**Hand-over after the customer visit: tracked home security camera robot**

The customer is a consumer brand that sells smart-home goods and has them made under contract. It wants a small camera on treads that people drive from a phone, to check the house and play with the pets while they are out. Plan for 100,000 a year. It sits in the middle of their price range, so cost matters, but it must not feel like a toy.

**Size and look.** It has to fit a 135 x 130 x 130 mm space (length, width, height) in the gift box and weigh under 500 g. They want a small helmeted character, black over white. 

**Driving.** It runs indoors on hard floors and short carpet, among dust and hair. It should do at least 0.1 m/s, turn on the spot, climb a 10° ramp and get on to a 4 mm rug.

**Seeing.** From the floor it must see a standing person's face, so the view has to go from slightly below level to 35° up. It must keep its aim without using power. They want colour pictures in a dark room at 2 m, and an alert when a person moves within 4 m. Owners also want a red light spot for the cat, no stronger than laser class 1.

**Talking and recording.** Sound goes both ways. Recordings go on a microSD card (15 x 11 x 1 mm), which owners change without tools. Card and reset must be covered in normal use.

**Power.** Seven hours of play on a charge, and a full charge overnight, within 8 hours, from any USB-C lead (plug body up to 12.35 x 6.5 mm). It must go on watching while it charges.

Their contract factory assembles by hand with screwdrivers, and wants to open a unit for repair without cutting anything.

---

## What the floor and the clock ask for

Turning on the spot is the hardest drive case, because the treads scrub sideways. At the 500 g limit, with a friction of 1 and 80 mm of tread on the floor, the scrub moment is 4.9 N x 80 / 4 = 98 mN·m. Treads 68 mm apart must each push 98 / 68 = 1.44 N. The 10° ramp needs only 4.9 x sin 10° / 2 = 0.43 N each.

I estimate 2.7 W on average in play, so seven hours take 19 Wh. One 18650 cell of 2,600 mAh holds 9.6 Wh and lasts 3.6 hours. Two in parallel hold 3.7 V x 5.2 Ah = 19.2 Wh. That pack, 68 x 37 x 19 mm and 95 g, is the largest bought part and shapes the base.

## A battery that reaches into the treads

Laid lengthways between the axles, the pack needs a tray 71 mm long with its walls. Laid across, it needs 56.6 mm. The difference would take the robot from 121 to 135 mm and use up the whole length limit. So the cells lie across, at axle height, with their ends inside the tread loops. This also keeps the weight low.

Each tread is therefore built on a frame with a pocket for the battery's end. The pocket's underside is close to the tread's inner teeth. Smooth skids on frame and side panel stand 0.35 mm above the band, so an obstacle presses the plain band against them before the teeth reach the pocket.

## Looking up without tipping the head

Tilting the whole head fails on room. Its rear foot lies about 31 mm behind and 24 mm below the head's centre, and at 35° it would swing down to about 26 mm above the floor, into the base. So the head stays fixed and a drum turns behind a tall window.

The drum's front is part of a ball of 37 mm radius, and it turns about the ball's own centre. An axis through the side discs would look natural, but it lies 14.7 mm further back. At 35° the ball's centre would then move 2 x 14.7 x sin 17.5° = 8.8 mm, against a gap of about 1.2 mm at the brow. The chin reaches down to fill the window when the face looks up, and dips into an opening in the deck.

The tilt motor is a bought 24 mm stepper with 64:1 gears. Beside the drum it would fit the width limit, but the head would grow by about 5 mm a side. Inside the drum it takes no width, and its can lies 7 mm behind the axis, which partly balances the lens. Allowing a 100 g drum with its centre 15 mm off the axis, the load is 15 mN·m. The gears hold 29 mN·m unpowered. Moulded stops stand at -6.5° and +41°. The drum finds zero on the lower one at start-up, so it needs no sensor.

## Treads, sprockets and small gearmotors

A tread has 34 inner teeth and the sprocket 12 grooves, so one turn moves the robot 246.4 / 34 x 12 = 87 mm, a working radius of 13.8 mm. Turning at 500 g then takes 1.44 x 13.8 = 20 mN·m per side. An N20 gearmotor of 100 rpm at 3 V gives 30 mN·m steadily. A 200 rpm version would give about half of that and fail the turn. At 415 g the treads slip at 4.07 / 2 x 13.8 = 28 mN·m, well before the motor's 120 mN·m stall.

The tread is natural rubber, moulded 1.4% short. The stretch gives 38.7 mm² x 0.014 x 5.5 N/mm² = 3 N in each run. To spare the gearbox bearing, the sprocket's outer end runs in the side panel. The idler turns on a 3 mm steel pin held at both ends. Wheels are acetal, which runs well against ABS and steel.

## Eyes, ears and voice

The LED board lies close behind the face with two white lamps, a motion sensor under a faceted dome, a class 1 laser module, a light sensor and the microphone. The camera board stands behind it with the lens and the processor. The processor gives off 0.7 W, so it carries a finned heat sink, and two rows of slots in the drum's back let air in below and out above. Its temperature in steady use still has to be worked out.

The speaker sits behind the left side disc's grille. The right disc is the same moulding. Card slot and reset hole are on top of the face, under a soft tethered flap.

## Power and wires

The power board hangs under the raised rear of the deck. A 1 A charger fills the pack in 5.2 h plus a tail. A separate path runs the camera from USB, so charging can end while it watches. The socket lies in a 13 x 7 mm recess, so the thickest allowed plug goes home.

One ten-core harness rises beside the drum and enters it through a hollow 12 mm trunnion with an 8 mm bore, together with the speaker's pair. Slack loops take the tilt. The drum's halves part on the tilt axis, so finished leads with their plugs are laid in, not threaded.

## Made in moulds

At 100,000 a year every plastic piece that isn't bought is injection moulded, from 20 moulds, and tread and microphone boot are press moulded. The head's shells are 1.8 mm ABS. Helmet and lower head meet at the colour seam. The white side walls lean outward by 3.5° toward it and the black walls taper away from it, so both shells release there. All four barrels that close the track units come from one mould. The frames and panels are handed and need a mould for each side.

## Putting it together and opening it again

The drum is wired open beside the head, closed, laid in two saddles and capped. Head and power board are screwed to the deck and the helmet to the head, all from below. Each track unit is built by itself and snaps on to the tray round the battery. Motor and battery leads are long enough to be plugged in with the top lying beside the base. Four screws from below then clamp tray, frames and deck, and the same four open it. A new battery goes in once a track unit is lifted off its catches.

## Check against the brief

- **Size:** met, 121 x 115 x 115 mm over fenders, disc domes and helmet, against 135 x 130 x 130 mm.
- **Mass:** met on an estimate of 415 g against 500 g.
- **Speed:** met against 0.1 m/s. At 3.7 V it is 0.17 m/s unloaded and 0.13 m/s at rated torque. With the pack down to 3 V it is 0.145 m/s unloaded, and about 0.12 m/s at half the rated torque.
- **Turning and ramp:** met on paper, 17 and 5 mN·m at 415 g against 30. The treads' own drag and the scrub on carpet are to be tested.
- **4 mm rug:** to be tested. The edge meets the 16 mm lug circle 41° from its lowest point, which asks for good grip. The wheels' flanges run 2.1 mm above the floor and the edges of frames and panels 3.1 mm, so deep pile will drag.
- **Dust and hair:** to be tested. The axles have no seals, so hair can wind round them; if it brakes them, the hubs need guard collars.
- **View:** met, -5° to +40° against 35° up. Whether sill or brow shades the picture at the ends of travel is to be tested.
- **Aim without power:** met, 29 against 15 mN·m.
- **Night colour at 2 m:** to be tested, with two lamps of 22 lm.
- **Motion at 4 m:** to be tested. The dome is rated for 5 m.
- **Laser class 1:** met by the module's rating, to be confirmed in the product.
- **Card and reset:** met in the layout, both under the flap; the card socket and reset key on the camera board are still to be drawn. The card needs no tool; the reset key needs a pin.
- **Sound both ways:** speaker and microphone are there; loudness and motor noise are to be tested.
- **Look:** met, a black helmet over a white head and base. Whether it feels like a toy, the customer must judge on a sample.
- **Seven hours:** 19.2 / 2.7 = 7.1 h on estimate, to be tested. An aged pack will fall short: at 80% of its capacity it gives 5.7 h. It needs cells of 3,200 mAh, or the customer's word that seven hours count for a new pack.
- **Charge within 8 hours:** about 6 h expected, to be tested. The largest plug fits its recess.
- **Watching while charging:** met by the separate power path: charger and camera take about 4.2 + 1.5 W of the 10 W from a 2 A supply.
- **Repair without cutting:** met for battery, motors and boards. The speaker is glued into its disc.
- **Cost:** not costed; parts, moulds and labour have to be priced before release.

Three weak spots stay open. The 3 V motors run from up to 4.2 V, which costs brush life; the software must hold them to 3 V by pulsing, which leaves 0.145 m/s unloaded. The drives have no encoders, so the robot won't hold an exact line; the customer has still to say whether that will do. The gap round the face is open, so dust gets into the head, though a foam ring seals the joint round the lens; a soft lip must close the gap unless a dust test clears the tilt.

design.py (build123d, millimetres) builds the pieces and their assembly, and ends with product, the parts list, where each made piece names the folder of its shop programs. Its other words: bodies: what moves as one, the first standing still; joins: how the copies of a body hold; joints: a tree, each at 0 in the pose drawn; holds_by: the pair that keeps a setting, or hand, or load; stops: copies that meet at the end of a range; couples: gears, screws, belts and cables; rolls: how it runs on the floor; cables: drawn only; order: each copy with the way it comes from, and how far; show: about six seconds of the product at work; along: threaded on before the wire is fixed; yearly: how many are made in a year; spec: the ratings, loads, sizes and flows of such a product; drives: what moves each axis. Part 1 of 3:

FILE: design.py
"""Tracked home camera robot: two rubber treads, a helmet-shaped head and a face that tilts. It looks toward -y; its left is +x."""

import math
from functools import cache

from build123d import *


# ---------------------------------------------------------------- general
WALL, THIN = 1.8, 1.5  # shells, and inner walls
DRAFT = 0.6
GAP = 0.2  # between mouldings that only lie side by side
PILOT, CLEAR, BOSS, SINK = 1.6, 2.3, 4.2, 4.4  # for 2 mm tapping screws: pilot, through hole, boss, room for the head
TOWER = SINK + 2.8  # a hollow post that a screw sinks into
LEAD_IN = 0.3
X, Y, Z = Vector(1, 0, 0), Vector(0, 1, 0), Vector(0, 0, 1)
SIDES = (1, -1)
CORNERS = [(sx, sy) for sx in SIDES for sy in SIDES]

# ---------------------------------------------------------------- axes
AXLE_Y, AXLE_Z = 40, 16
TILT_Y, TILT_Z = -19, 63
TILT_DOWN, TILT_UP, OVERRUN = 5, 40, (1.5, 1)  # the stops stand so far past each end; the drum homes on the lower one
PIVOT = Vector(0, TILT_Y, TILT_Z)

# ---------------------------------------------------------------- treads and wheels
TREAD_X, TREAD_W, TREAD_T, TREAD_EDGE = 34, 25.8, 1.5, 0.7
TREAD_SPAN, TREAD_Y = 2 * AXLE_Y - 1.7, -0.55
WHEEL_R, FLANGE_R, FLANGE_T = 13, 13.9, 1
WHEEL_W = TREAD_W + 2 * (GAP + FLANGE_T)
WHEEL_X = TREAD_X - WHEEL_W / 2
LUGS, LUG_L, LUG_W, LUG_TOP_W = 34, 5.2, 21, 15
TOOTH_H, TOOTH_ROOT, TOOTH_TIP, TOOTH_W, GROOVES = 1.2, 2.6, 1.6, 12, 12
TOOTH_PLAY = 0.4  # to each side, in the wheels' grooves
SKID = [(20.5, 3.35), (24, 4.6)]  # y, z of a skid's sole and of its tip
SKID_T, SKID_PLAY = 1.2, 0.7  # its thickness on the panel, and its room beside the teeth
WHEEL_BORE_R, HUB_D, HUB_END = 10.3, 6.6, 44.7
GRIP_L, GRIP_TIGHT, BORE_EASE = 1.5, 0.04, 0.02  # the sprocket's bore is tight only at the shaft's tip, as the gearbox takes the push
PIN_D, PIN_L, PIN_END, JOURNAL_D, JOURNAL_END, RUN, SLIP = 3, 35, 49.2, 4, 49.5, 0.2, 0.1

# ---------------------------------------------------------------- track units
PLATE_X, PLATE_T, RING_R = 17.8, 1.6, 12.9
BARREL_X, BARREL_R, BARREL_WALL, BARREL_SCREW_R, BARREL_SINK = 4.2, 11.3, 1.3, 7.8, 2.2
BARREL_L = PLATE_X - BARREL_X - 0.1
WIRE_NOTCH, WIRE_NOTCH_ANGLE = 2.6, 42
MOTOR_FACE_X = 33.5
CELL_D, PACK_L, PAD_T, PAD_SQUEEZED = 18.6, 68, 3, 2  # two sleeved 18650 cells
PAD_L, PAD_W, PAD_R = 30, 12, 3
POCKET_END = PACK_L / 2 + PAD_SQUEEZED
POST_Y, POST_Z, PEG_Z, PEG_D, PEG_L = 22.3, 9.3, 22, 3, 3
LUG_X, LUG_Y, LUG_Z, LUG_T = 13, 23.3, 20, 2.4  # where tray, frames and deck are screwed together
LUG_BREADTH, LUG_HOLE, DECK_BOSS = 6.4, 4.3, 5.6
DOWEL_D, DOWEL_L, CATCH_H = 4.2, 1.5, 0.8  # in each lug's hole: the deck's hollow dowel from above, and the tray's catch from below
PANEL_IN, PANEL_WEB, PANEL_OUT, PANEL_TONGUE_Z = 48.5, 49.9, 51.8, 30
DISH_R, DISH_FLAT_R, DISH_DEPTH, HUB_CAP_R, HUB_LINE_R = 8, 6, 1.3, 8.2, 5.2
WEDGE_FOOT = [(-16.7, 9), (16, 8.6), (16, 19.2), (-9.8, 19.6)]  # y, z
WEDGE_TOP = [(-12.3, 9.6), (15, 9), (15, 18.8), (-8, 18)]
WEDGE_H = 1.7

# ---------------------------------------------------------------- tray and deck
FLOOR_Z, TRAY_Y, SHELF_Z, SHELF_T = 5, 28.3, 27.6, 1.4
SHELF_DIP = (38, 24.5)  # the front shelf slopes down under the chin: from this y to this z
NOSE_RIB_W, NOSE_RIB_Z = 3.4, 19.5  # the tapered rib between the front barrels, and its point
FENDER_IN, FENDER_OUT, FENDER_Y, LIP_Z = 17.6, 52, 35.5, 15
FENDER_R, FENDER_R_IN, FENDER_R_OUT, FENDER_EDGE = 25, 20.3, 18.6, 3.5
WHEEL_ROOM = 1.2  # the inner skirts are eased beside the wheels' flanges
BAR_Y, BAR_Z, DECK_Z, BRIDGE_X = 47, 27.6, 33.4, 22
BAR_SEAM = 0.35  # width of the seam between the bar over the nose and each fender; a shallow groove
HUMP_Y, HUMP_Z, HUMP_X, SEAM_Z = 11, 39, 19.6, 31.8  # over the power board
HATCH = (33, -43.2, 13)  # width, front and rear of the deck's opening under the head, into which the chin dips
STIRRUP_W, STIRRUP_Z = 6.4, 27.6  # a sunk bar across it carries the front bosses
RELIEF, RELIEF_Z = (43.6, -33, 9), 34.6  # the fenders' shoulders are sunk where the drum swings: width, front and rear
HEAD_SCREWS, HEAD_SEAT_Z, HEAD_PAD_T = [(s * 35, y) for s in SIDES for y in (-19, 1)], 40.3, 3

# ---------------------------------------------------------------- head
SPLIT_Z, FOOT_Z = 56, DECK_Z + GAP
SPLIT = [(-41, 56), (-38.4, 58.5), (-37, 66), (-33.8, 73.5), (-27, 80), (-16, 85.2), (-2, 89.2), (16, 93.6), (36, 96.5)]  # y, z of the seam between black and white
# The helmet has three tiers. An arch gives a tier's top: its half width, then rows of y, z in the middle and y, z at that half width.
CREST = (30, [(-58.8, 52, -54.1, 52), (-57.8, 68, -53.3, 66), (-54.6, 80, -50.6, 76), (-48.8, 90.3, -45, 86.4), (-39.6, 98.6, -35.4, 94.9), (-28, 105, -23.4, 100.9),
              (-12, 110.2, -9, 104.8), (3, 113.7, 5, 106.7), (16, 115.4, 18, 106.8), (36, 114, 36, 104.5)])
SHOULDER = (44, [(-54.2, 52, -50.9, 52), (-52.6, 66, -50.4, 66), (-47.6, 76, -47.9, 76.2), (-38.8, 85.4, -41.2, 87.2), (-27.4, 93.4, -29, 96.6), (-9, 102.8, -8.8, 103.3), (10, 109, 10, 105.8), (36, 111, 36, 106)])
RIM = (48, [(-47.4, 52, -46.8, 52), (-46.8, 66, -46.2, 66), (-43, 77, -42.3, 76.5), (-34, 86.5, -33, 86), (-17, 95.5, -16.5, 94.3), (3, 102, 3, 100.3), (18, 104.5, 18, 102.5), (36, 105, 36, 102.8)])
# The same tiers below the seam.
CREST_LOW = (30, [(-49, 31, -45.5, 31), (-54.6, 38, -50.8, 38), (-57.8, 47, -53.3, 47), (-58.8, 62, -54.1, 62)])
SHOULDER_LOW = (44, [(-47.5, 31, -39.5, 31), (-53.4, 38, -45.5, 38), (-55.6, 47, -49, 47), (-56.4, 62, -49.9, 62)])
RIM_LOW = (48, [(-38, 31, -37.5, 31), (-42.8, 38, -42.2, 38), (-46, 47, -45.4, 47), (-47.4, 60, -46.8, 60), (-48, 80, -47.4, 80), (-48.6, 101, -48, 101)])
# A plan gives a tier's sides: rows of x, y, z on them
CREST_PLAN = [(29.2, -66, 56, 1), (29.7, -54, 56, 1), (30.4, -44, 86, 2), (30.6, -31, 95, 10), (29.7, -14, 103, 20), (27, 1, 107, 28), (22, 13, 110, 30), (12, 20.5, 113, 30), (0, 22.5, 114, 30)]
SHOULDER_PLAN = [(27.5, -66, 56, 1), (33.3, -53, 56, 1), (35, -47.5, 76, 1), (37.4, -40, 86, 2), (39.8, -27, 95, 4), (41.5, -8, 102, 8), (41.8, 5, 104, 8), (40, 15, 105, 8), (32, 22, 107, 8), (17, 25.5, 109, 8), (0, 26.5, 110, 8)]
RIM_PLAN = [(29.5, -66, 56, 1), (39, -48.5, 56, 1), (41.7, -42.5, 56, 1), (43.8, -36, 66, 1), (45.2, -26, 80, 1), (45.6, -14, 85, 1), (45.8, 0, 89, 1), (46, 9, 92, 1), (44, 18.5, 94, 1), (35, 25.5, 95, 1), (18, 29, 96, 1), (0, 30, 96, 1)]
LEAN = 3.5  # of the white side walls
HEAD_PLAN = [(x, y, z, -lean) for (x, y, z, _), lean in zip(RIM_PLAN, [8, 8, 7, 5] + [LEAN] * 8)]
RIM_EDGE, SHOULDER_EDGE, CREST_EDGE = 2, 1.2, 0.9
BIB_Z, BIB_R = 36.8, 8  # the crest ends as a raised panel under the window
WINDOW_W, WINDOW_R, BROW_Y, WINDOW_BEVEL, FACE_GAP = 32.8, 6.5, -30, 1.1, 1.2
SILL_Z, SILL_DROP = 51.2, 3.3
SILL_IN, SILL_OUT = (-55.4, 55), (-58, 95)  # the sill's inner and outer edge: y in the middle, and radius seen from above
HELMET_SCREWS = [(s * x, y, z) for s in SIDES for x, y, z in ((33, -35.5, 74), (31, 12, 92))]
WELL = (44.6, -47, 15)  # width, front and rear of the opening in the head's floor
SADDLE_X, SADDLE_T, CAP_SCREW_Y, CAP_W, CAP_T = 26.9, 2.4, 10.5, 4.6, 2.5
TAB_T, TAB_H, TAB_X, TAB_Y = 1.2, 3, 16, 15  # ribs that locate the helmet
STOP_L = 5  # of the tilt stops, along the blow
HARNESS_D, FORK = 2.4, (30.5, 4, 50)  # the harness, and where it is gripped

# ---------------------------------------------------------------- side discs
DISC_X, DISC_Y, DISC_Z = 43.8, -4.3, 63
DISC_R, DISC_SHOULDER, DISC_H, DISC_RIM_R, DISC_WALL = 21.7, (20.3, 8.4), 11.2, 15.2, 1.6
GRILLE_R, GRILLE_Z, GRILLE_TOP = 13.4, 7.7, 13.6
GRILLE_RINGS, GRILLE_HOLE = [(0, 1), (3, 6), (5.9, 12), (8.7, 16)], 1.2
DISC_GROOVES, DISC_GROOVE_D, DISC_GROOVE_DEPTH, SPOKES = 22, 2.4, 1, 8
SPEAKER_D, SPEAKER_H, SPEAKER_Z, SPIGOT_R, SPIGOT_L = 28, 5, 5.6, 15.5, 2.6
HOOK_W, HOOK_R, HOOK_T, BARB, LEDGE_X = 5, 16.2, 1.2, 0.6, 42
HOOK_GRIP = DISC_X - LEDGE_X + 0.25

# ---------------------------------------------------------------- tilting drum
FACE_R, FACE_WALL, DRUM_W, CHIN_Z = 37, 2, 42, 31
CHIN_W, CHEEK_Z, DRUM_EDGE = 24, 42, 3  # the chin's corners are cut off up to the cheeks, to pass the fenders
DRUM_SEAM_Y, DRUM_TOP = TILT_Y, TILT_Z + FACE_R  # the halves part on the tilt axis, and close round the leads
DRUM_CAMBER = FACE_R - math.sqrt(FACE_R**2 - (DRUM_W / 2) ** 2)
DRUM_ROWS = [(DRUM_SEAM_Y, CHIN_Z, CHIN_W, CHEEK_Z, DRUM_TOP, DRUM_CAMBER), (-7, 38, 30, 43, 89, 4), (6.5, 52, 30, 57, 74, 2)]  # y, bottom, its width, cheek, top and its camber
VENT_W, VENT_PITCH, VENT_COUNT, VENT_ROWS = 2, 4, 5, [(2, 77, 95), (-2, 39, 50)]  # slots in the drum's back: x of the middle one, bottom, top
LENS_Z, LENS_HOLE, BEZEL_D, GASKET_Y, GASKET_D, GASKET_T, GASKET_SQUEEZED = 58, 9.4, 12.6, -52.6, 13.6, 1.5, 1
GASKET_HOLE = LENS_HOLE - 0.2
DOME_Z, DOME_R, DOME_H = 73.2, 5.2, 2.8
DOME_WALL, LENSLET_T, LENSLET_R, LENSLET_RINGS = 0.5, 0.85, 4.3, [(0, 1), (27, 6), (52, 12)]  # lenslets of f = 4.5 inside it: angle from the axis, and number
LAMP_X, CUP_D, LAMP_D, DOT_X, DOT_Z, DOT_D = 10.1, 6.8, 3.1, 11.1, 65, 3.1
SEAT_Y, DOT_SEAT_Y, DOT_FLANGE, DOT_FLANGE_T = -47.3, -52.5, 4.1, 0.7
DOT_FLAT = 1.6  # axis to the flange's flat, which gives the gate's stub room in the socket
CUP_FOOT_R = 2.9  # the plated cup's bore stands 0.9 clear of the lamp's pads
CUP_KEY_W, CUP_KEY_R, CUP_KEY_DEPTH = 1.6, 4.3, 1  # a key in a slot of its socket keeps the cup's sloping rim flush with the face
MIC_X, MIC_Z, MIC_D, MIC_SEAT_Y, MIC_HOLE, BOOT_D = 11.8, 56, 4, -49.7, 1.2, 5.6  # the pinhole lies in the window at every tilt
FLAP_W, FLAP_L, FLAP_Y, FLAP_R, FLAP_T = 24.6, 10, -35.8, 2.5, 0.9
FLAP_OVALS, FLAP_MARK, RESET_X, RESET_Y, RESET_D = [(-4.7, -34.6, 11, 3.2), (1, -38.6, 9.4, 2.6)], 0.3, 8.5, -34.4, 3.6
NAIL_W, NAIL_L, PLUG_WALL, PLUG_SQUEEZE = 4.4, 1.2, 1, 0.4  # the notch under the flap's end, and the hollow plug that holds the flap
CARD_X, CARD_Y, CARD_SLOT, CARD_END = -2.2, -34.4, (11.6, 1.3), 92  # for a microSD card, 15 x 11 x 1, latched in a push-push socket, which springs it out by 4
CARD_DISH, CARD_DISH_Y, CARD_DISH_Z, CARD_GUIDE_Z = (14, 6.2), -34.7, CARD_END, CARD_END - 0.95  # a nail dish level with the card's end; the slot leads on to the socket's mouth
RESET_HOLE, TETHER_X, TETHER_Y, TETHER_D, TETHER_BARB = 2.2, 9, -39.2, 2.1, 2.7  # the stem is a light press fit in its hole
TETHER_SEAT_Z, TETHER_SEAT_W, TETHER_LIFT = 88.9, 4.2, 5  # the barb's square shoulder meets a flat seat after this lift
BARB_LAND, BARB_L, TAIL_D, TAIL_L = 0.6, 2.2, 1.8, 7  # the tail goes through the hole first, and the barb is drawn in by it, wetted with soapy water
TRUNNION_D, TRUNNION_BORE, TRUNNION_END, THRUST_X = 12, 8, 29.8, 24.3
STEPPER_X = -18.3
EAR_SCREW, EAR_PILOT, EAR_BOSS, EAR_END = 2.6, 2.1, 5.2, 24  # the stepper's tapping screw, and the bosses behind its ears
DRUM_RIBS = [(1, 88), (-1, 88), (1, 45)]  # side, z

# ---------------------------------------------------------------- boards
BOARD_T, LED_BOARD_T = 1.2, 1
POWER_Z, POWER_W, POWER_FRONT, POWER_REAR = 30.9, 31, -4, 45
POWER_SCREWS = [(12.3, 33.5), (-12.3, 33.5), (0, 16.3)]
USB_PLUG = (13, 7)  # room for the body of a USB-C plug, 12.35 x 6.5 at most
USB_X, USB_MOUTH, SWITCH_X, SWITCH_Y, SWITCH_TRAVEL, KNOB_W = -7, 46.2, 7, 41, 2, 4
BATTERY_SOCKET, MOTOR_SOCKET, BASE_SOCKET = (0, 23.6), (7.6, 12), (6.5, 8.3)
CAMERA_Y, CAMERA_W, CAMERA_LOW, CAMERA_TOP, CAMERA_R = -36.5, 35, 43, 90.9, 29.6
CHIP_X, CHIP_Z = -9.2, 67.7
CAMERA_SCREWS, CASE_SCREWS = [(-14, 50.5), (14, 82)], [(14, 50.5), (-14, 84.7)]  # x, z; the last stands clear of the stepper's screw and its driver
HOLDER_PITCH = 18
HEAD_SOCKET, STEPPER_SOCKET, SPEAKER_SOCKET, ANTENNA_SOCKET = (4, 46.4), (-7.5, 46.4), (14.3, 57.6), (14.3, 72.7)  # x, z
LED_Y, LED_TOP, LED_LOW, LED_NOTCH_R, LED_TOP_W = -44.5, 83.5, 53.1, 8, 21
LED_SCREWS, LINK_Z = [(14.8, 61.3), (-14.8, 61.3)], 79.6

# ---------------------------------------------------------------- bought units
MOTOR_W, MOTOR_H, MOTOR_GEARS, MOTOR_CAN, MOTOR_BOSS = 12, 10, 9, 15, 4  # N20 gearmotor
SHAFT_D, SHAFT_FLAT, SHAFT_L = 3, 2.5, 10
CAN_D, CAN_H, CAN_OFFSET, EAR_PITCH, EAR_W, EAR_T, EAR_HOLE, CAN_BOSS = 24, 19, 7, 31, 6, 0.8, 3.2, 9  # 24BYJ48 stepper
KEY_D, KEY_FLATS, KEY_L, KEY_END = 5, 3, 6, 10
SH, PH = (1, 2.9, 4.25), (2, 5, 6.6)  # JST sockets: pitch, depth, height
PLUG_GRIP, LINK_H = 2, 2.6
LASER_D, LASER_L = 3.3, 7
CHIP_W, CHIP_T, SINK_W, SINK_H, SINK_FINS = 10, 0.9, 13, 7, 5  # the processor, and the heat sink that is stuck on it
USB_W, USB_H, USB_L = 8.94, 3.2, 6.8  # USB-C receptacle
SWITCH_L, SWITCH_W, SWITCH_H, LEVER = 8.6, 4.5, 4.4, (2, 4, 1.5)
SCREWED_EAR, HOOKED_EAR = STEPPER_EARS = [(TILT_Y + CAN_OFFSET, TILT_Z + s * EAR_PITCH / 2) for s in SIDES]  # y, z
STOOD = (Align.CENTER, Align.CENTER, Align.MIN)


# ================================================================ feature helpers
def tan(angle):
    return math.tan(math.radians(angle))


def facing(at, way, across=None):
    """A place whose z looks along way."""
    return Location(Plane(Vector(at), x_dir=across, z_dir=way))


def cone(at, way, d, length, draft=DRAFT):
    """A round boss or hole, d across at its start, that narrows along its way (or widens, with a negative draft)."""
    plane = Plane(Vector(at), z_dir=way)
    return Solid.make_cone(d / 2, d / 2 - length * tan(draft), length, plane) if draft else Solid.make_cylinder(d / 2, length, plane)


def hole(at, way, d, depth, draft=0):
    """A cored hole with a lead-in at its mouth; with draft, it is d across at half its depth."""
    return cone(at, way, d + depth * tan(draft), depth, draft) + cone(Vector(at) - way * 0.01, way, d + 2 * LEAD_IN, LEAD_IN + 0.02, 45)


def deep_pilot(at, way, depth):
    """A pilot hole for a screw, which goes on narrower to core out the rest of its boss."""
    return hole(at, way, PILOT, 6.2, DRAFT) + cone(at, way, PILOT - 0.15, depth)


def pad(at, way, across, w, h, length, draft=DRAFT, r=0):
    """A drafted block or pocket, w (along across) by h at its start."""
    with BuildPart() as block:
        for level in (0, length):
            less = level * tan(draft)
            with BuildSketch(Plane(Vector(at) + way * level, x_dir=across, z_dir=way)):
                if r:
                    RectangleRounded(w - 2 * less, h - 2 * less, r - less)
                else:
                    Rectangle(w - 2 * less, h - 2 * less)
        loft(ruled=True)
    return block.part


def ball(radius, centre=PIVOT):
    """A sphere with its poles and seam out of the way."""
    return Solid.make_sphere(radius, Plane(centre, x_dir=(0, 1, -1), z_dir=X))


def slab(x0, x1, y0, y1, z0, z1):
    return Solid.make_box(x1 - x0, y1 - y0, z1 - z0, Plane((x0, y0, z0)))


def turned(points, *arcs):
    """A body of revolution about z through (r, z) points; arcs names the points that are the middle of an arc."""
    with BuildPart() as body:
        with BuildSketch(Plane.XZ):
            with BuildLine():
                for i, (a, b) in enumerate(zip(points, points[1:] + points[:1])):
                    if i + 1 in arcs:
                        ThreePointArc(a, b, points[(i + 2) % len(points)])
                    elif i not in arcs:
                        Line(a, b)
            make_face()
        revolve(axis=Axis.Z)
    return body.part


def cupola(r, z, top):
    """Three points of a ball's cap, from its rim to the axis."""
    radius = (r**2 + (top - z) ** 2) / (2 * (top - z))
    return [(r, z), (r / 2, top - radius + math.sqrt(radius**2 - r**2 / 4)), (0, top)]


def on_face(x, z, radius=FACE_R):
    """The y of the face's ball at x, z."""
    return TILT_Y - math.sqrt(radius**2 - x**2 - (z - TILT_Z) ** 2)


# ================================================================ the head's sculpted bodies
def shifted(points, steps):
    """The points of an open curve, each moved to the curve's right by its own step."""
    ends, out = [points[0], *points, points[-1]], []
    for before, here, after, step in zip(ends, points, ends[2:], steps):
        way = sum(((Vector(b) - Vector(a)).normalized() for a, b in ((before, here), (here, after)) if a != b), Vector()).normalized()
        out.append((here[0] + way.Y * step, here[1] - way.X * step))
    return out


def spaced(rows):
    run = [0]
    for a, b in zip(rows, rows[1:]):
        run.append(run[-1] + math.dist(a[:2], b[:2]))
    return run


def arch(table, inset=0):
    """All that lies under a tier's top: a loft across the head through three side profiles. It leaves the seam with a degree of draft."""
    half, rows = table
    wires = []
    for x in (-half - 6, 0, half + 6):
        f = (x / half) ** 2
        line = shifted([(r[0] + (r[2] - r[0]) * f, r[1] + (r[3] - r[1]) * f) for r in rows], [inset * (1.1 if x else 1)] * len(rows))
        points = [Vector(x, *p) for p in line]
        if rows[0][1] > FOOT_Z:
            ways, back = [Vector(0, tan(1), 1), points[-1] - points[-2]], [Vector(x, 45, 20), Vector(x, -30, 20)]
        else:
            ways, back = [points[1] - points[0] - Y * 2, Vector(0, -tan(1.5), 1)], [Vector(x, 45, rows[-1][1]), Vector(x, 45, 20), Vector(x, -30, 20)]
        top = Edge.make_spline(points, [w.normalized() for w in ways], parameters=spaced(rows), scale=False)
        corners = [top @ 1, *back, top @ 0]
        wires.append(Wire([top, *(Edge.make_line(a, b) for a, b in zip(corners, corners[1:]))]))
    return Solid.make_loft(wires)


def both_sides(rows):
    return rows + [(-x, *rest) for x, *rest in rows[-2::-1]]


def outline(rows, z, inset=0):
    whole = both_sides(rows)
    return shifted([r[:2] for r in whole], [(r[2] - z) * tan(r[3]) - inset for r in whole])


def plan(rows, low, high, inset=0):
    """All that lies within a tier's drafted sides, between two heights."""
    wires = []
    for z in (low, high):
        side = Edge.make_spline([Vector(*p, z) for p in outline(rows, z, inset)], parameters=spaced(both_sides(rows)))
        wires.append(Wire([side, Edge.make_line(side @ 1, side @ 0)]))
    return Solid.make_loft(wires, ruled=True)


def tier(table, sides, inset, edge):
    """One tier; on the outside its edge is rounded."""
    with BuildPart() as body:
        add(arch(table, inset))
        add(sides, mode=Mode.INTERSECT)
        if not inset:
            top = body.faces().sort_by_distance((0, *table[1][2][:2]))[0]
            level = [e for e in top.edges() if e.bounding_box().size.Z < 0.01 and abs(e.center().Z - BIB_Z) > 0.1]
            fillet([e for e in top.edges() if e not in level], edge)
    return body.part


@cache
def helmet_body(inset=0):
    with BuildPart() as body:
        add(tier(RIM, plan(RIM_PLAN, SPLIT_Z - 3.5, 120, inset), inset, RIM_EDGE))
        add(tier(SHOULDER, plan(SHOULDER_PLAN, SPLIT_Z - 3, 120, inset), inset, SHOULDER_EDGE) & plan(RIM_PLAN, 50, 122, inset + 0.6))
        add(tier(CREST, plan(CREST_PLAN, SPLIT_Z - 2.5, 120, inset), inset, CREST_EDGE) & plan(RIM_PLAN, 50, 122, inset + 3.5))
    return body.part


def bib(inset):
    """The sides of the crest below the seam."""
    half = CREST_PLAN[1][0] + 0.3 - inset
    with BuildPart() as body:
        with BuildSketch(Plane.XZ.offset(40)) as shape:
            low = half - (SPLIT_Z - BIB_Z) * tan(LEAN)
            Polygon((low, BIB_Z + inset), (half + 0.2, SPLIT_Z + 3), (-half - 0.2, SPLIT_Z + 3), (-low, BIB_Z + inset), align=None)
            fillet(shape.vertices().group_by(Axis.Y)[0], BIB_R - inset)
        extrude(amount=30)
    return body.part


@cache
def head_body(inset=0):
    shoulder = [(x, y, SPLIT_Z, -2 * LEAN) for x, y in outline(SHOULDER_PLAN, SPLIT_Z)[:4] + [(34, -26), (20, -14), (0, -11)]]
    with BuildPart() as body:
        add(tier(RIM_LOW, plan(HEAD_PLAN, FOOT_Z + inset, 100, inset), inset, RIM_EDGE))
        add(tier(SHOULDER_LOW, plan(shoulder, FOOT_Z + inset, SPLIT_Z + 2, inset), inset, SHOULDER_EDGE))
        add(tier(CREST_LOW, bib(inset), inset, CREST_EDGE))
    return body.part


def below_seam(rise=0):
    """All that lies under the seam between helmet and lower head."""
    with BuildPart() as body:
        with BuildSketch(Plane.YZ):
            with BuildLine():
                curve = Edge.make_spline([Vector(y - rise, z + rise) for y, z in SPLIT], [Vector(1, 0), Vector(1, 0.12).normalized()], parameters=spaced(SPLIT), scale=False)
                add(curve)
                Polyline(curve @ 1, (90, SPLIT[-1][1] + rise), (90, -30), (-120, -30), (-120, SPLIT_Z + rise), curve @ 0)
            make_face()
        extrude(amount=100, both=True)
    return body.part


def window(grow=0):
    """The window in the helmet, seen from above."""
    return pad((0, BROW_Y - 25, SPLIT_Z - 6), Z, X, WINDOW_W + 2 * grow, 49 + 2 * grow, 72, -DRAFT, WINDOW_R + grow)


def sill(grow=0):
    """The window's bevelled foot in the lower head."""
    half, turns = WINDOW_W / 2, [math.radians(a) for a in (0, 30, 60, 90)]
    rim = [(half, SPLIT_Z + 12, 0), (half, SPLIT_Z + 6, 0)]
    rim += [(half - WINDOW_R * (1 - math.cos(t)), SILL_Z + WINDOW_R * (1 - math.sin(t)), t) for t in turns] + [(half / 3, SILL_Z, turns[-1]), (0, SILL_Z, turns[-1])]
    wires = []
    for y in (SILL_IN[0] + 3.6, SILL_OUT[0] - 3.6):
        points = []
        for x, z, t in both_sides(rim):
            inner, outer = (middle + x * x / (2 * radius) for middle, radius in (SILL_IN, SILL_OUT))
            out = grow + (inner - y) / (inner - outer) * (WINDOW_BEVEL + (SILL_DROP - WINDOW_BEVEL) * math.sin(t) ** 2)
            points.append(Vector(x + math.copysign(1, x) * out * math.cos(t), y, z - out * math.sin(t)))
        edge = Edge.make_spline(points, parameters=spaced(both_sides(rim)))
        wires.append(Wire([edge, Edge.make_line(edge @ 1, edge @ 0)]))
    return Solid.make_loft(wires, ruled=True)


def sill_lip():
    """Behind the sill the wall reaches in to the face."""
    y, radius = SILL_IN
    block = pad((0, y - 1, FOOT_Z + 4), Z, X, WINDOW_W + 4.4, 9, SPLIT_Z - FOOT_Z - 3)
    return block - cone((0, y + radius, SILL_Z + 7), -Z, 2 * radius + 0.2, 25, 1)


@cache
def fender(inset=0):
    """The left fender as a solid: a crowned section that runs along and turns down at both ends."""
    with BuildPart() as body:
        with BuildSketch(Plane.XZ.offset(FENDER_Y)) as section:
            with BuildLine():
                crown = ThreePointArc((FENDER_IN + inset + 0.3, LIP_Z + FENDER_R_IN - inset * 0.6), (TREAD_X, LIP_Z + FENDER_R - inset), (FENDER_OUT - inset - 0.3, LIP_Z + FENDER_R_OUT - inset * 0.5))
                Polyline(crown @ 1, (FENDER_OUT - inset, LIP_Z), (FENDER_IN + inset, LIP_Z), crown @ 0)
            make_face()
            fillet(section.vertices().sort_by(Axis.Y)[-2:], FENDER_EDGE - inset)
        extrude(section.sketch, amount=-FENDER_Y)
        revolve(section.sketch, Axis((0, -FENDER_Y, LIP_Z), X), 90)
        mirror(about=Plane.XZ)
    return body.part


def fenders(inset=0):
    return [fender(inset), fender(inset).mirror(Plane.YZ)]


def hump(inset=0):
    """The raised rear of the deck."""
    return pad((0, (HUMP_Y + BAR_Y) / 2, BAR_Z), Z, X, 2 * (HUMP_X - inset), BAR_Y - HUMP_Y - 2 * inset, HUMP_Z - BAR_Z - inset, 1)


def head_room(inset=WALL):
    """The room in the lower head, over a floor that follows the deck."""
    with BuildPart() as room:
        add(head_body(inset))
        add([*fenders(-GAP - inset), hump(-GAP - inset), sill_lip()], mode=Mode.SUBTRACT)
    return room.part


def disc_plane(side, out=0):
    """The seat of a side disc, which leans with the wall."""
    return Plane((side * (DISC_X + out), DISC_Y, DISC_Z), x_dir=Y * side, z_dir=(side, 0, -tan(LEAN)))


def disc_opening(side):
    """Spot face, spigot hole and hook notches in a side wall."""
    at = Vector(side * (DISC_X + 5), DISC_Y, DISC_Z)
    with BuildPart() as cut:
        add(cone(at, X * -side, 2 * (DISC_R + 0.5), 8, 0))
        split(bisect_by=disc_plane(side))
        add(cone(at, X * -side, 2 * SPIGOT_R + GAP, 9.5, 0))
        add(pad(at, X * -side, Y, 2 * HOOK_R + GAP, HOOK_W + 2 * GAP, 9.5, 0))
    return cut.part


def tower_bore(x, y, z):
    return cone((x, y, z - THIN), -Z, SINK, z - FOOT_Z, -DRAFT)


def key_slot(at, way, length):
    """The outline of the stepper's shaft between its flats."""
    return cone(at, way, KEY_D + 0.05, length, 0) & pad(at, way, Y, KEY_FLATS + 0.05, 2 * KEY_D, length, 0)


# ================================================================ head
@cache
def helmet_skin():
    """The helmet as a solid, with its bevelled window."""
    with BuildPart() as skin:
        add(helmet_body())
        add(window(), mode=Mode.SUBTRACT)
        crest = skin.faces().sort_by_distance((0, *CREST[1][7][:2]))[0]
        chamfer([e for e in crest.edges() if abs(e.center().X) < WINDOW_W / 2 + 1 and e.center().Y < BROW_Y + 1], WINDOW_BEVEL)
    return skin.part


@cache
def helmet_room():
    with BuildPart() as brow:  # the frame round the window reaches down to the face
        add(window(WALL + 0.6))
        add(helmet_body(WALL / 2), mode=Mode.INTERSECT)
        r = FACE_R + FACE_GAP
        add(Pos(PIVOT) * Rot(0, 0, 90) * turned([(0, -16), (r + 0.3, -16), (r - 0.03, 1.6), (r * 0.6, r * 0.8), (0, r)], 3), mode=Mode.SUBTRACT)
    return helmet_body(WALL) - brow.part


def helmet_boss(at):
    return cone(at, Z, BOSS, 25, -DRAFT) - deep_pilot(at, Z, 12)


def make_helmet():
    with BuildPart() as helmet:
        add(helmet_skin())
        add(helmet_room(), mode=Mode.SUBTRACT)
        add(below_seam(), mode=Mode.SUBTRACT)
        for at in HELMET_SCREWS:
            add(helmet_boss(at) & helmet_body(WALL / 2))
    return helmet.part


@cache
def head_skin():
    """The lower head as a solid that stands clear of the deck."""
    return head_body() - [*fenders(-GAP), hump(-GAP)]


def head_well():
    """The opening in the floor that the drum swings through."""
    return pad((0, (WELL[1] + WELL[2]) / 2, FOOT_Z - 1), Z, X, WELL[0], WELL[2] - WELL[1], 11, -1, 2)


@cache
def head_fittings():
    """What stands in the lower head."""
    with BuildPart() as inside:
        for x, y, z in HELMET_SCREWS:  # towers, each with a cup for the helmet's boss
            add(cone((x, y, z + 1), -Z, TOWER, z + 1 - FOOT_Z, -DRAFT))
            add(cone((x, y, z), Z, BOSS + GAP, 2, -10), mode=Mode.SUBTRACT)
        for x, y in HEAD_SCREWS:
            add(cone((x, y, HEAD_SEAT_Z + 7.5), -Z, BOSS, 12, -DRAFT))
            add(cone((x, y, HEAD_SEAT_Z + WALL), -Z, 9, 5, -5))
        for side in SIDES:  # saddles of the tilt axis
            add(pad((side * SADDLE_X, TILT_Y, TILT_Z), -Z, X, SADDLE_T, 2 * CAP_SCREW_Y, TILT_Z - FOOT_Z, -DRAFT))
            for s in SIDES:
                at = (side * SADDLE_X, TILT_Y + s * CAP_SCREW_Y, TILT_Z)
                add(cone(at, -Z, BOSS, TILT_Z - FOOT_Z, -DRAFT))
                add(hole(at, -Z, PILOT, 7, DRAFT), mode=Mode.SUBTRACT)
        add(cone(PIVOT + X * 20, X, TRUNNION_D + RUN, 12, 0), mode=Mode.SUBTRACT)
        add(key_slot(PIVOT - X * 20, -X, 12), mode=Mode.SUBTRACT)
        for angle, s in ((-TILT_DOWN - OVERRUN[0], 1), (TILT_UP + OVERRUN[1], -1)):  # stop ribs for the lower stepper boss
            boss = Vector(0, CAN_OFFSET, -EAR_PITCH / 2).rotate(Axis.X, -angle) + PIVOT
            add(pad((-(SADDLE_X + WELL[0] / 2 + 0.35) / 2, boss.Y + s * (EAR_BOSS / 2 + STOP_L / 2 + 0.05), boss.Z + 2), -Z, X, SADDLE_X - WELL[0] / 2 - 0.35, STOP_L, boss.Z - FOOT_Z, -DRAFT))
        add(pad(Vector(FORK) + Y + Z * 3.5, -Z, X, THIN, 8, FORK[2] + 3.5 - FOOT_Z, -DRAFT))  # takes the harness's twist off its lower plug
        add(pad(Vector(FORK) - Z * HARNESS_D, Z, X, 4, HARNESS_D - 0.4, 8, -1), mode=Mode.SUBTRACT)
        for sx, sy in CORNERS:  # upright ledges for the discs' hooks
            add(pad((sx * (LEDGE_X + 0.4), DISC_Y + sy * (HOOK_R + 1.4), DISC_Z + 3), -Z, X, 0.8, 2.4, 13.5, -DRAFT))
        add(fenders(-GAP - WALL / 2), mode=Mode.SUBTRACT)
    with BuildPart() as tabs:
        for s in SIDES:
            add(pad((s * 48, TAB_Y, SPLIT[-2][1] + TAB_H), -Z, X, 14, TAB_T - 0.2, 56, -DRAFT))
            add(pad((s * TAB_X, 32, SPLIT[-1][1] + TAB_H - 1), -Z, Y, 15, TAB_T - 0.2, 58, -DRAFT))
        add((plan(HEAD_PLAN, HUMP_Z + 1, 101, WALL / 2) & below_seam(-0.3)) + plan(RIM_PLAN, 90, 102, WALL + GAP), mode=Mode.INTERSECT)
    return [inside.part, tabs.part]


def head_bores():
    """The holes in the lower head's underside."""
    bores = [bore for x, y, z in HELMET_SCREWS for bore in (tower_bore(x, y, z), cone((x, y, z), -Z, CLEAR, 2, 0))]
    bores += [bore for x, y in HEAD_SCREWS for bore in (cone((x, y, HEAD_SEAT_Z), -Z, 6.4, 3, -10), hole((x, y, HEAD_SEAT_Z), Z, PILOT, 6, DRAFT))]
    return bores + [cone((sx * SADDLE_X, TILT_Y + sy * CAP_SCREW_Y, TILT_Z - 8.2), -Z, 2.1, TILT_Z - 8.2 - FOOT_Z, -DRAFT) for sx, sy in CORNERS]


def make_lower_head():
    with BuildPart() as head:
        add(head_skin())
        add(head_room(), mode=Mode.SUBTRACT)
        add(below_seam(), mode=Mode.INTERSECT)
        add([sill(), disc_opening(1), disc_opening(-1)], mode=Mode.SUBTRACT)
        add(head_well(), mode=Mode.SUBTRACT)
        add(head_fittings())
        for bore in head_bores():
            add(bore, mode=Mode.SUBTRACT)
    return head.part


def cap(seat, height):
    """A bridge over a saddle, its origin on the tilt axis."""
    with BuildPart() as bridge:
        add(cone(-X * CAP_W, X, 2 * height, 2 * CAP_W, 0))
        add(slab(-CAP_W, CAP_W, -20, 20, 0, CAP_T))
        add(pad((0, 0, 0), Z, X, CAP_W, 2 * CAP_SCREW_Y + CAP_W + 0.4, height + 1, 1, 2), mode=Mode.INTERSECT)
        add(seat, mode=Mode.SUBTRACT)
        add([hole((0, s * CAP_SCREW_Y, CAP_T), -Z, CLEAR, CAP_T) for s in SIDES], mode=Mode.SUBTRACT)
    return bridge.part


def make_pivot_cap():
    return cap(cone(-X * CAP_W, X, TRUNNION_D + RUN, 2 * CAP_W, 0), TRUNNION_D / 2 + 2.2)


def make_shaft_cap():
    return cap(key_slot(-X * CAP_W, X, 2 * CAP_W), KEY_D / 2 + 2.4)


def disc_body(inset=0):
    """A side disc as a solid, along z: a tyre-like rim round a dome."""
    (r, z), mid = DISC_SHOULDER, (DISC_SHOULDER[0] + DISC_RIM_R) / 2
    rim = [(0, -2), (DISC_R + 0.2 - inset * 1.6, -2), (DISC_R - 0.4 - inset * 1.2, 4), (r - inset, z - inset / 4), (mid, DISC_H - inset), (DISC_RIM_R + inset * 0.8, DISC_H - 1 - inset * 0.75)]
    return turned(rim + cupola(GRILLE_R + inset * 0.2, GRILLE_Z - inset * 1.3, GRILLE_TOP - inset), 2, 4, 7)


def make_side_disc():
    with BuildPart() as spoke:
        for z, inner, outer in ((GRILLE_Z - 0.3, 2.1, 1.2), (DISC_H - 1.1, 0.9, 0.45)):
            with BuildSketch(Plane.XY.offset(z)):
                Polygon((10, -inner), (DISC_RIM_R + 0.3, -outer), (DISC_RIM_R + 0.3, outer), (10, inner), align=None)
        loft(ruled=True)
    with BuildPart() as hook:  # the shank is as deep as the barb, and the wall sits in a groove between them
        with BuildSketch(Plane.XZ):
            r, out, tip = HOOK_R - HOOK_T, HOOK_R + BARB, -HOOK_GRIP - 2
            Polygon((r - 0.3, DISC_H - 2.3), (r, tip), (HOOK_R - 0.3, tip), (out - 0.05, -HOOK_GRIP - 0.4), (out - 0.05, -HOOK_GRIP), (HOOK_R, -HOOK_GRIP), (HOOK_R, 0.25), (out, 0.25), (out + 0.1, DISC_H - 1.2), (r + 1, DISC_H - 1.2), align=None)
        extrude(amount=HOOK_W, both=True)
        add(pad((HOOK_R, 0, tip), Z, X, 8, HOOK_W - 0.1, 16, -DRAFT), mode=Mode.INTERSECT)
    with BuildPart() as spigot:  # seat for a 28 mm speaker
        r = SPEAKER_D / 2 + 0.1
        add(turned([(r + 0.1, -SPIGOT_L), (SPIGOT_R - 0.3, -SPIGOT_L), (SPIGOT_R - 0.05, 0.5 - SPIGOT_L), (SPIGOT_R + 0.1, DISC_H - 2), (GRILLE_R - 1, GRILLE_Z - 0.5), (GRILLE_R - 1, SPEAKER_Z), (r, SPEAKER_Z)]))
        add(pad((0, 0, SPEAKER_Z), -Z, X, 40, HOOK_W + 3, 10, -DRAFT), mode=Mode.SUBTRACT)
    with BuildPart() as disc:
        add(disc_body())
        with PolarLocations(0, SPOKES):
            add(spoke.part)
        add(disc_body(DISC_WALL), mode=Mode.SUBTRACT)
        split(bisect_by=Plane((0, 0, 0), z_dir=(0, -tan(LEAN), 1)))
        add([pad((s * DISC_R, 0, 0.25), -Z, X, 8, HOOK_W + 1, 2, 0) for s in SIDES], mode=Mode.SUBTRACT)
        with PolarLocations(0, DISC_GROOVES):
            add(cone((DISC_R - DISC_GROOVE_DEPTH + DISC_GROOVE_D / 2, 0, -3), Vector(-tan(1.5), 0, 1), DISC_GROOVE_D, 13, -1), mode=Mode.SUBTRACT)
        add(spigot.part)
        with PolarLocations(0, 2):
            add(hook.part)
        with BuildSketch(Plane.XY.offset(GRILLE_Z)):
            for radius, count in GRILLE_RINGS:
                with PolarLocations(radius, count, 180 / count):
                    Circle(GRILLE_HOLE / 2)
        extrude(amount=GRILLE_TOP, mode=Mode.SUBTRACT)
    return disc.part


# ================================================================ tilting drum
def chin_line(low, width, cheek, top, inset, less=0):
    """The drum's section below its crown, as x, z: from the top of one side, round the chin, to the other."""
    half = [(DRUM_W / 2 - less - inset, top), (DRUM_W / 2 - less - inset, cheek + inset * 0.35), (width / 2 - less - inset * 0.45, low)]
    return [(-x, z) for x, z in half] + half[::-1]


def face_body(inset=0):
    """The front of the drum as a solid: a slice of a ball, which reaches down far enough to fill the window at every tilt."""
    with BuildPart() as body:
        for run in (0, FACE_R + 3):
            less = run * tan(1)
            with BuildSketch(Plane.XZ.offset(run - DRUM_SEAM_Y)) as section:
                Polygon(*chin_line(CHIN_Z + inset + less, CHIN_W, CHEEK_Z + less, DRUM_TOP + 10, inset, less), align=None)
                fillet(section.vertices().sort_by(Axis.Y)[:4], DRUM_EDGE - inset)
        loft(ruled=True)
        add(ball(FACE_R - inset), mode=Mode.INTERSECT)
    return body.part


def on_axis(side, profile):
    """A body of revolution about the tilt axis, through (r, x) points."""
    return Pos(PIVOT) * Rot(0, 90 * side, 0) * turned(profile)


def trunnions(way):
    """The hollow trunnion and both thrust collars, 0.3 from each cap: the half that lies toward way from the seam."""
    r, wall = TRUNNION_D / 2, DRUM_W / 2 - WALL / 2
    tube = [(0, wall), (r + 1.3, wall), (r + 1.3, THRUST_X - 0.05), (r, THRUST_X), (r, TRUNNION_END - 0.5), (r - 0.4, TRUNNION_END - 0.1), (0, TRUNNION_END + 0.1)]
    collar = [(0, wall), (r, wall), (r, THRUST_X - 0.05), (0, THRUST_X + 0.15)]
    return [on_axis(side, profile) & cone(PIVOT, way, 4 * TRUNNION_END, TRUNNION_D, 0) for side, profile in ((1, tube), (-1, collar))]


def axis_bores():
    """The way of the leads, with a flared mouth, and the seat of the stepper's boss."""
    r, start = TRUNNION_BORE / 2, DRUM_W / 2 - FACE_WALL - 0.5
    leads = [(0, start), (r, start), (r, TRUNNION_END - 0.5), (r + 1, TRUNNION_END + 0.5), (0, TRUNNION_END + 0.5)]
    return [on_axis(1, leads), cone(PIVOT - X * start, -X, CAN_BOSS + GAP, THRUST_X - start + 0.5, 0)]


def flap_shape(w, length, r, at=(0, FLAP_Y)):
    return pad((*at, DRUM_TOP + 5), -Z, X, w, length, 25, 0, r)


def card_dish(grow=0, floor=CARD_DISH_Z):
    return pad((CARD_X, CARD_DISH_Y, floor), Z, X, CARD_DISH[0] + grow, CARD_DISH[1] + grow, 10, -1, 2 + grow / 2)


def flap_holes():
    """Under the flap: the card's slot with its funnel, the hole for a pin to reach the reset key, and the hole of the tether."""
    w, t = CARD_SLOT
    slot = pad((CARD_X, CARD_Y, CARD_GUIDE_Z - 0.3), Z, X, w, t, 3, 0) + pad((CARD_X, CARD_Y, CARD_DISH_Z - 0.4), Z, X, w, t, 0.5, -40)
    reset = cone((RESET_X, RESET_Y, DRUM_TOP), -Z, RESET_HOLE, 10, 0) - ball(FACE_R - FACE_WALL - 0.3)
    return [slot, reset, cone((TETHER_X, TETHER_Y, TETHER_SEAT_Z - 0.3), Z, TETHER_D - 0.05, 10, 0)]


def cup_way(side):
    """The way in which the face falls off at a lamp."""
    return Vector(side * LAMP_X, 0, DOME_Z - TILT_Z).normalized()

def make_drum_face():
    with BuildPart() as inside:
        with BuildSketch(Plane.XZ.offset(-SEAT_Y)):  # sockets of dome, lamp cups and dots
            with Locations((0, DOME_Z)):
                Circle(DOME_R + 1.4)
            with Locations((LAMP_X, DOME_Z), (-LAMP_X, DOME_Z)):
                Circle(CUP_D / 2 + 1.6)
            with Locations((DOT_X, DOT_Z), (-DOT_X, DOT_Z)):
                Circle(DOT_FLANGE / 2 + 1.7)
        extrude(amount=9, taper=-DRAFT)
        add(cone((0, GASKET_Y, LENS_Z), -Y, GASKET_D + 1.2, 4, -5))
        add(cone((MIC_X, MIC_SEAT_Y, MIC_Z), -Y, BOOT_D - 0.2, 5, -2))
        for y, places in ((CAMERA_Y, CAMERA_SCREWS + CASE_SCREWS), (LED_Y, LED_SCREWS)):
            add([cone((x, y, z), -Y, BOSS, 20, -DRAFT) for x, z in places])
        add(pad((CARD_X, CARD_DISH_Y + CARD_DISH[1] / 2 + 1.2, CARD_GUIDE_Z + 5.05), -Y, X, CARD_DISH[0] + 2.4, 10, 14, -DRAFT))  # floor and walls of the card's dish
        add(pad((TETHER_X, TETHER_Y + TETHER_SEAT_W / 2, TETHER_SEAT_Z + 3), -Y, X, TETHER_SEAT_W, 6, 8, -DRAFT))  # seat of the tether's barb
        add(ball(FACE_R - FACE_WALL / 2), mode=Mode.INTERSECT)
    with BuildPart() as face:
        add(face_body())
        add(face_body(FACE_WALL), mode=Mode.SUBTRACT)
        add([inside.part, *trunnions(-Y)])
        add(axis_bores(), mode=Mode.SUBTRACT)
        add(cone((0, GASKET_Y, LENS_Z), Y, GASKET_D + 0.8, 2, -5), mode=Mode.SUBTRACT)
        add(cone((0, GASKET_Y + 1, LENS_Z), -Y, LENS_HOLE, 6, 0), mode=Mode.SUBTRACT)
        add(cone((0, TILT_Y - FACE_R + 1.3, LENS_Z), -Y, BEZEL_D - 0.4, 2, -15), mode=Mode.SUBTRACT)
        add(cone((0, SEAT_Y, DOME_Z), -Y, 2 * DOME_R + 0.35, 10), mode=Mode.SUBTRACT)
        for s in SIDES:
            add(cone((s * LAMP_X, SEAT_Y, DOME_Z), -Y, CUP_D + 0.25, 10), mode=Mode.SUBTRACT)
            add(pad(Vector(s * LAMP_X, SEAT_Y, DOME_Z) + cup_way(s) * CUP_KEY_R, -Y, cup_way(s), 2.2, CUP_KEY_W + GAP, CUP_KEY_DEPTH + GAP), mode=Mode.SUBTRACT)  # slot of the cup's key
            add([cone((s * DOT_X, DOT_SEAT_Y, DOT_Z), Y, DOT_FLANGE + SLIP, 6, -DRAFT), cone((s * DOT_X, DOT_SEAT_Y, DOT_Z), -Y, DOT_D + SLIP, 5, 0)], mode=Mode.SUBTRACT)
        add(cone((MIC_X, MIC_SEAT_Y, MIC_Z), -Y, MIC_HOLE, 6, 0), mode=Mode.SUBTRACT)
        for y, places in ((CAMERA_Y, CAMERA_SCREWS + CASE_SCREWS), (LED_Y, LED_SCREWS)):
            add([deep_pilot((x, y, z), -Y, y - on_face(x, z, FACE_R - FACE_WALL) - 0.6) for x, z in places], mode=Mode.SUBTRACT)
        pocket = flap_shape(FLAP_W + 2 * GAP, FLAP_L + 2 * GAP, FLAP_R + GAP) + flap_shape(2 * NAIL_L, NAIL_W, 1, (-FLAP_W / 2, FLAP_Y))
        add(pocket - ball(FACE_R - FLAP_T), mode=Mode.SUBTRACT)
        for way in (card_dish(), *flap_holes()):
            add(way, mode=Mode.SUBTRACT)
    return face.part


def make_flap():
    """Cover of card slot and reset hole, of 65 Shore A."""
    with BuildPart() as marks:  # two oval dishes, and a keyhole groove round the reset spot
        with BuildSketch(Plane.XY.offset(TILT_Z + 20)):
            with Locations((RESET_X, RESET_Y + RESET_D / 2 + 0.4)):
                Rectangle(RESET_D - 0.8, 1.8)
            with Locations((RESET_X, RESET_Y)):
                Circle(RESET_D / 2)
                Circle(RESET_D / 2 - 0.6, mode=Mode.SUBTRACT)
            with Locations((RESET_X, RESET_Y + RESET_D / 2)):
                Rectangle(RESET_D - 2, 3, mode=Mode.SUBTRACT)
            for x, y, w, length in FLAP_OVALS:
                with Locations((x, y)):
                    Ellipse(w / 2, length / 2)
        extrude(amount=30)
        add(ball(FACE_R - FLAP_MARK), mode=Mode.SUBTRACT)
    with BuildPart() as flap:
        add(flap_shape(FLAP_W, FLAP_L, FLAP_R))
        add(ball(FACE_R), mode=Mode.INTERSECT)
        add(ball(FACE_R - FLAP_T), mode=Mode.SUBTRACT)
        add(flap_shape(2 * NAIL_L, NAIL_W, 0.5, (-FLAP_W / 2, FLAP_Y)) & ball(FACE_R - FLAP_T + FLAP_MARK), mode=Mode.SUBTRACT)  # a nail gets under this lip
        hollow = pad((CARD_X, CARD_DISH_Y, CARD_DISH_Z), Z, X, *(size + PLUG_SQUEEZE - 2 * PLUG_WALL for size in CARD_DISH), 10, 1, 1.2)
        add((card_dish(PLUG_SQUEEZE, CARD_DISH_Z + GAP) - hollow) & ball(FACE_R - FLAP_T / 2))  # plug, round the card's end
        barb, stem, tail, tip = TETHER_BARB / 2, TETHER_D / 2, TAIL_D / 2, -BARB_L - TAIL_L
        tether = turned([(0, tip), (tail - TAIL_L * tan(1), tip), (tail, -BARB_L), (barb, -BARB_LAND), (barb, 0), (stem, 0), (stem, 14), (0, 14)])  # the flap lifts and swings aside on it
        add(Pos(TETHER_X, TETHER_Y, TETHER_SEAT_Z - TETHER_LIFT) * tether & ball(FACE_R - FLAP_T / 2))
        add(marks.part, mode=Mode.SUBTRACT)
    return flap.part


def drum_body(inset=0):
    """The back of the drum as a solid."""
    with BuildPart() as body:
        for k, (y, low, width, cheek, high, camber) in enumerate(DRUM_ROWS):
            low, high = low + inset * (1.15, 1.3, 0.4)[k], high - inset * (1.35, 1.45, 0.4)[k]
            line = chin_line(low, width, cheek + inset * 0.4 * (k == 1), high - camber, inset, (y - DRUM_SEAM_Y) * tan(DRAFT))
            with BuildSketch(Plane.XZ.offset(-y + inset * (k == 2))) as section:
                with BuildLine():
                    Polyline(*line)
                    ThreePointArc(line[-1], (0, high), line[0])
                make_face()
                fillet(section.vertices().sort_by(Axis.Y)[:4], DRUM_EDGE - inset)
        loft(ruled=True)
    return body.part


def case_bore(x, z):
    return cone((x, CAMERA_Y + BOARD_T + THIN, z), Y, SINK - 0.2, 60, -DRAFT)


def driver_hole():
    """The way for the stepper's screw and its driver."""
    return cone((DRUM_W / 2 + 1, *SCREWED_EAR), -X, EAR_BOSS, WALL + 1.6, 0)


def ear_pilots():
    """The upper one takes the screw; the lower one cores out the boss that meets the tilt stops."""
    return [cone((-EAR_END, y, z), X, EAR_PILOT, EAR_END + STEPPER_X + 0.2, 0) for y, z in STEPPER_EARS]


def make_drum_back():
    with BuildPart() as inside:
        for x, z in CASE_SCREWS:  # posts that clamp the camera board against the face
            add(cone((x, CAMERA_Y + BOARD_T, z), Y, TOWER - 0.8, 60, -DRAFT))
        for y, z in STEPPER_EARS:  # seats of the stepper's ears
            add(pad((STEPPER_X - 0.73, y, z), Y, X, 1.4, EAR_W - 1, 20, -DRAFT))
            add(pad((STEPPER_X - 0.73, y, z), -Y, X, 1.4, EAR_W - 1, EAR_W / 2))
        y, z = HOOKED_EAR  # the lower ear slides in behind a rib
        add(pad((STEPPER_X + EAR_T + SLIP + THIN / 2, y - EAR_W / 2 + 1, z - EAR_W + 2), Y, X, THIN, 2 * EAR_W, 20, -DRAFT))
        add(drum_body(WALL / 2) + slab(-30, 30, CAMERA_Y, DRUM_SEAM_Y + 1, 40, 90), mode=Mode.INTERSECT)
        for s, z in DRUM_RIBS:  # their tips locate the face
            add(pad((s * (DRUM_W / 2 - FACE_WALL - 0.8), DRUM_SEAM_Y + 0.5, z), -Y, X, 1.3, TAB_T, 2.5, 3))
            add(pad((s * (DRUM_W / 2 - FACE_WALL - 0.2), DRUM_SEAM_Y, z), Y, X, 2.5, TAB_T, 40, -DRAFT) & drum_body(WALL / 2))
    with BuildPart() as back:
        add(drum_body())
        add(drum_body(WALL), mode=Mode.SUBTRACT)
        with BuildSketch(Plane.XZ.offset(-DRUM_SEAM_Y)):  # vents: air enters below, and leaves over the heat sink
            for x, low, high in VENT_ROWS:
                with Locations((x, (low + high) / 2)), GridLocations(VENT_PITCH, 0, VENT_COUNT, 1):
                    SlotOverall(high - low, VENT_W, rotation=90)
        extrude(amount=-30, mode=Mode.SUBTRACT)
        add([inside.part, *trunnions(Y)])
        add([cone((-EAR_END, y, z), X, EAR_BOSS, EAR_END - DRUM_W / 2 + WALL / 2, -DRAFT) for y, z in STEPPER_EARS])
        add([*axis_bores(), *ear_pilots(), driver_hole()], mode=Mode.SUBTRACT)
        for x, z in CASE_SCREWS:
            add([case_bore(x, z), cone((x, CAMERA_Y, z), Y, CLEAR, 4, 0)], mode=Mode.SUBTRACT)
    return back.part


DOME_CENTRE = LED_Y - on_face(0, DOME_Z) + DOME_H - DOME_R  # over the LED board; the motion sensor's element lies here
CUP_H = LED_Y - on_face(LAMP_X, DOME_Z)
CUP_SLOPE = math.degrees(math.asin(math.hypot(LAMP_X, DOME_Z - TILT_Z) / FACE_R))
LAMP_H = CUP_H - 0.9
CUP_THROAT = LAMP_H - 1.6


def make_lamp_cup():
    """Reflector; its rim slopes with the face, down toward its key at +x."""
    seat, r = LED_Y - SEAT_Y, CUP_D / 2
    with BuildPart() as cup:
        add(turned([(CUP_FOOT_R, 0), (r + 0.55, 0), (r + 0.5, seat), (r + 0.04, seat), (r - 0.05, CUP_H + 2), (r - 1, CUP_H + 2), (r - 1.05, CUP_H - 0.6), (LAMP_D / 2 + 0.1, CUP_THROAT)]))
        add(pad(((CUP_FOOT_R + GAP + CUP_KEY_R) / 2, 0, 0), Z, X, CUP_KEY_R - CUP_FOOT_R - GAP, CUP_KEY_W, seat + CUP_KEY_DEPTH))
        split(bisect_by=Plane((0, 0, CUP_H - 0.15), z_dir=(tan(CUP_SLOPE), 0, 1)), keep=Keep.BOTTOM)
    return cup.part


def make_dot():
    """Light pipe with a flange behind the face."""
    top = DOT_SEAT_Y - on_face(DOT_X, DOT_Z) + 0.2
    with BuildPart() as dot:
        with Locations((0, 0, -DOT_FLANGE_T)):
            Cylinder(DOT_FLANGE / 2, DOT_FLANGE_T, align=STOOD)
        split(bisect_by=Plane.YZ.offset(DOT_FLAT), keep=Keep.BOTTOM)
        Cylinder(DOT_D / 2, top, align=STOOD)
        fillet(dot.edges().group_by(Axis.Z)[-1], 0.6)
    return dot.part


def make_lens_gasket():
    with BuildPart() as gasket:
        with BuildSketch():
            Circle(GASKET_D / 2)
            Circle(GASKET_HOLE / 2, mode=Mode.SUBTRACT)
        extrude(amount=GASKET_T)
    return gasket.part


def make_microphone_boot():
    """Sound duct: stretched over the microphone, its tip pressed on the face."""
    length, grip = LED_Y - MIC_SEAT_Y + 0.3, MIC_D / 2 - 0.12
    return turned([(grip, 0), (BOOT_D / 2, 0), (BOOT_D / 2 - 0.3, length), (MIC_HOLE / 2 + 0.5, length), (grip, 2)])


# ================================================================ base
def bridge(inset=0):
    """The flat middle of the deck, with the bar over the nose."""
    front, rear = -BAR_Y + inset, HUMP_Y + 4
    return pad((0, (front + rear) / 2, BAR_Z), Z, X, 2 * (BRIDGE_X - inset * (BRIDGE_X - PLATE_X) / WALL), rear - front, DECK_Z - BAR_Z - inset, 1.5)


def pod_opening(grow=0):
    """What the frames and side panels fill in the fenders' skirts, right across the robot."""
    r = RING_R + GAP + grow
    with BuildPart() as cut:
        with BuildSketch(Plane.YZ):
            with Locations((0, AXLE_Z)):
                SlotCenterToCenter(2 * AXLE_Y, 2 * r)
            Polygon((AXLE_Y + r, AXLE_Z), (-AXLE_Y - r, AXLE_Z), (-AXLE_Y - r - 0.5, 0), (AXLE_Y + r + 0.5, 0), align=None)
        extrude(amount=60, both=True)
    return cut.part


def plug_recess(low, high):
    """Sunk round the USB-C socket down to its mouth, so that a plug goes right home."""
    return pad((USB_X, USB_MOUTH + 2, low), Z if high > low else -Z, X, USB_PLUG[0], 4, abs(high - low), 1)


def port_notches():
    """Notches in the deck's rear wall for the tray's lip, the USB-C socket, its plug and the switch cap."""
    top, low = POWER_Z + BOARD_T, BAR_Z - 1
    sizes = (0, 2 * PLATE_X - 0.1, SEAM_Z), (USB_X, USB_W + 0.8, top + USB_H + 0.3), (SWITCH_X, KNOB_W + SWITCH_TRAVEL + 0.8, top + SWITCH_H + 0.1)
    return [pad((x, BAR_Y - 1, low), Z, X, w, 4, z - low, 1) for x, w, z in sizes] + [plug_recess(low, top + (USB_H + USB_PLUG[1]) / 2)]


def hatch():
    return pad((0, (HATCH[1] + HATCH[2]) / 2, STIRRUP_Z + THIN), Z, X, HATCH[0] - 0.4, HATCH[2] - HATCH[1], 20, -1, 1)


def dowel(x, y, z):
    """A hollow dowel round a base screw, with a lead-in."""
    r = DOWEL_D / 2
    return facing((x, y, z), -Z) * turned([(0, 0), (r, 0), (r, DOWEL_L - LEAD_IN), (r - LEAD_IN, DOWEL_L), (0, DOWEL_L)])


def relief(grow=0):
    return pad((0, (RELIEF[1] + RELIEF[2]) / 2, RELIEF_Z - grow), Z, X, RELIEF[0] + 2 * grow, RELIEF[2] - RELIEF[1] + 2 * grow, 10, -1, 1 + grow)


def bar_seams():
    skin = pad((0, -BAR_Y - 1, BAR_Z - 0.1), Z, X, 3 * BRIDGE_X, 2 + 2 * GAP, DECK_Z - BAR_Z + 1, -1.5)
    return [f & skin for f in fenders(-BAR_SEAM)]
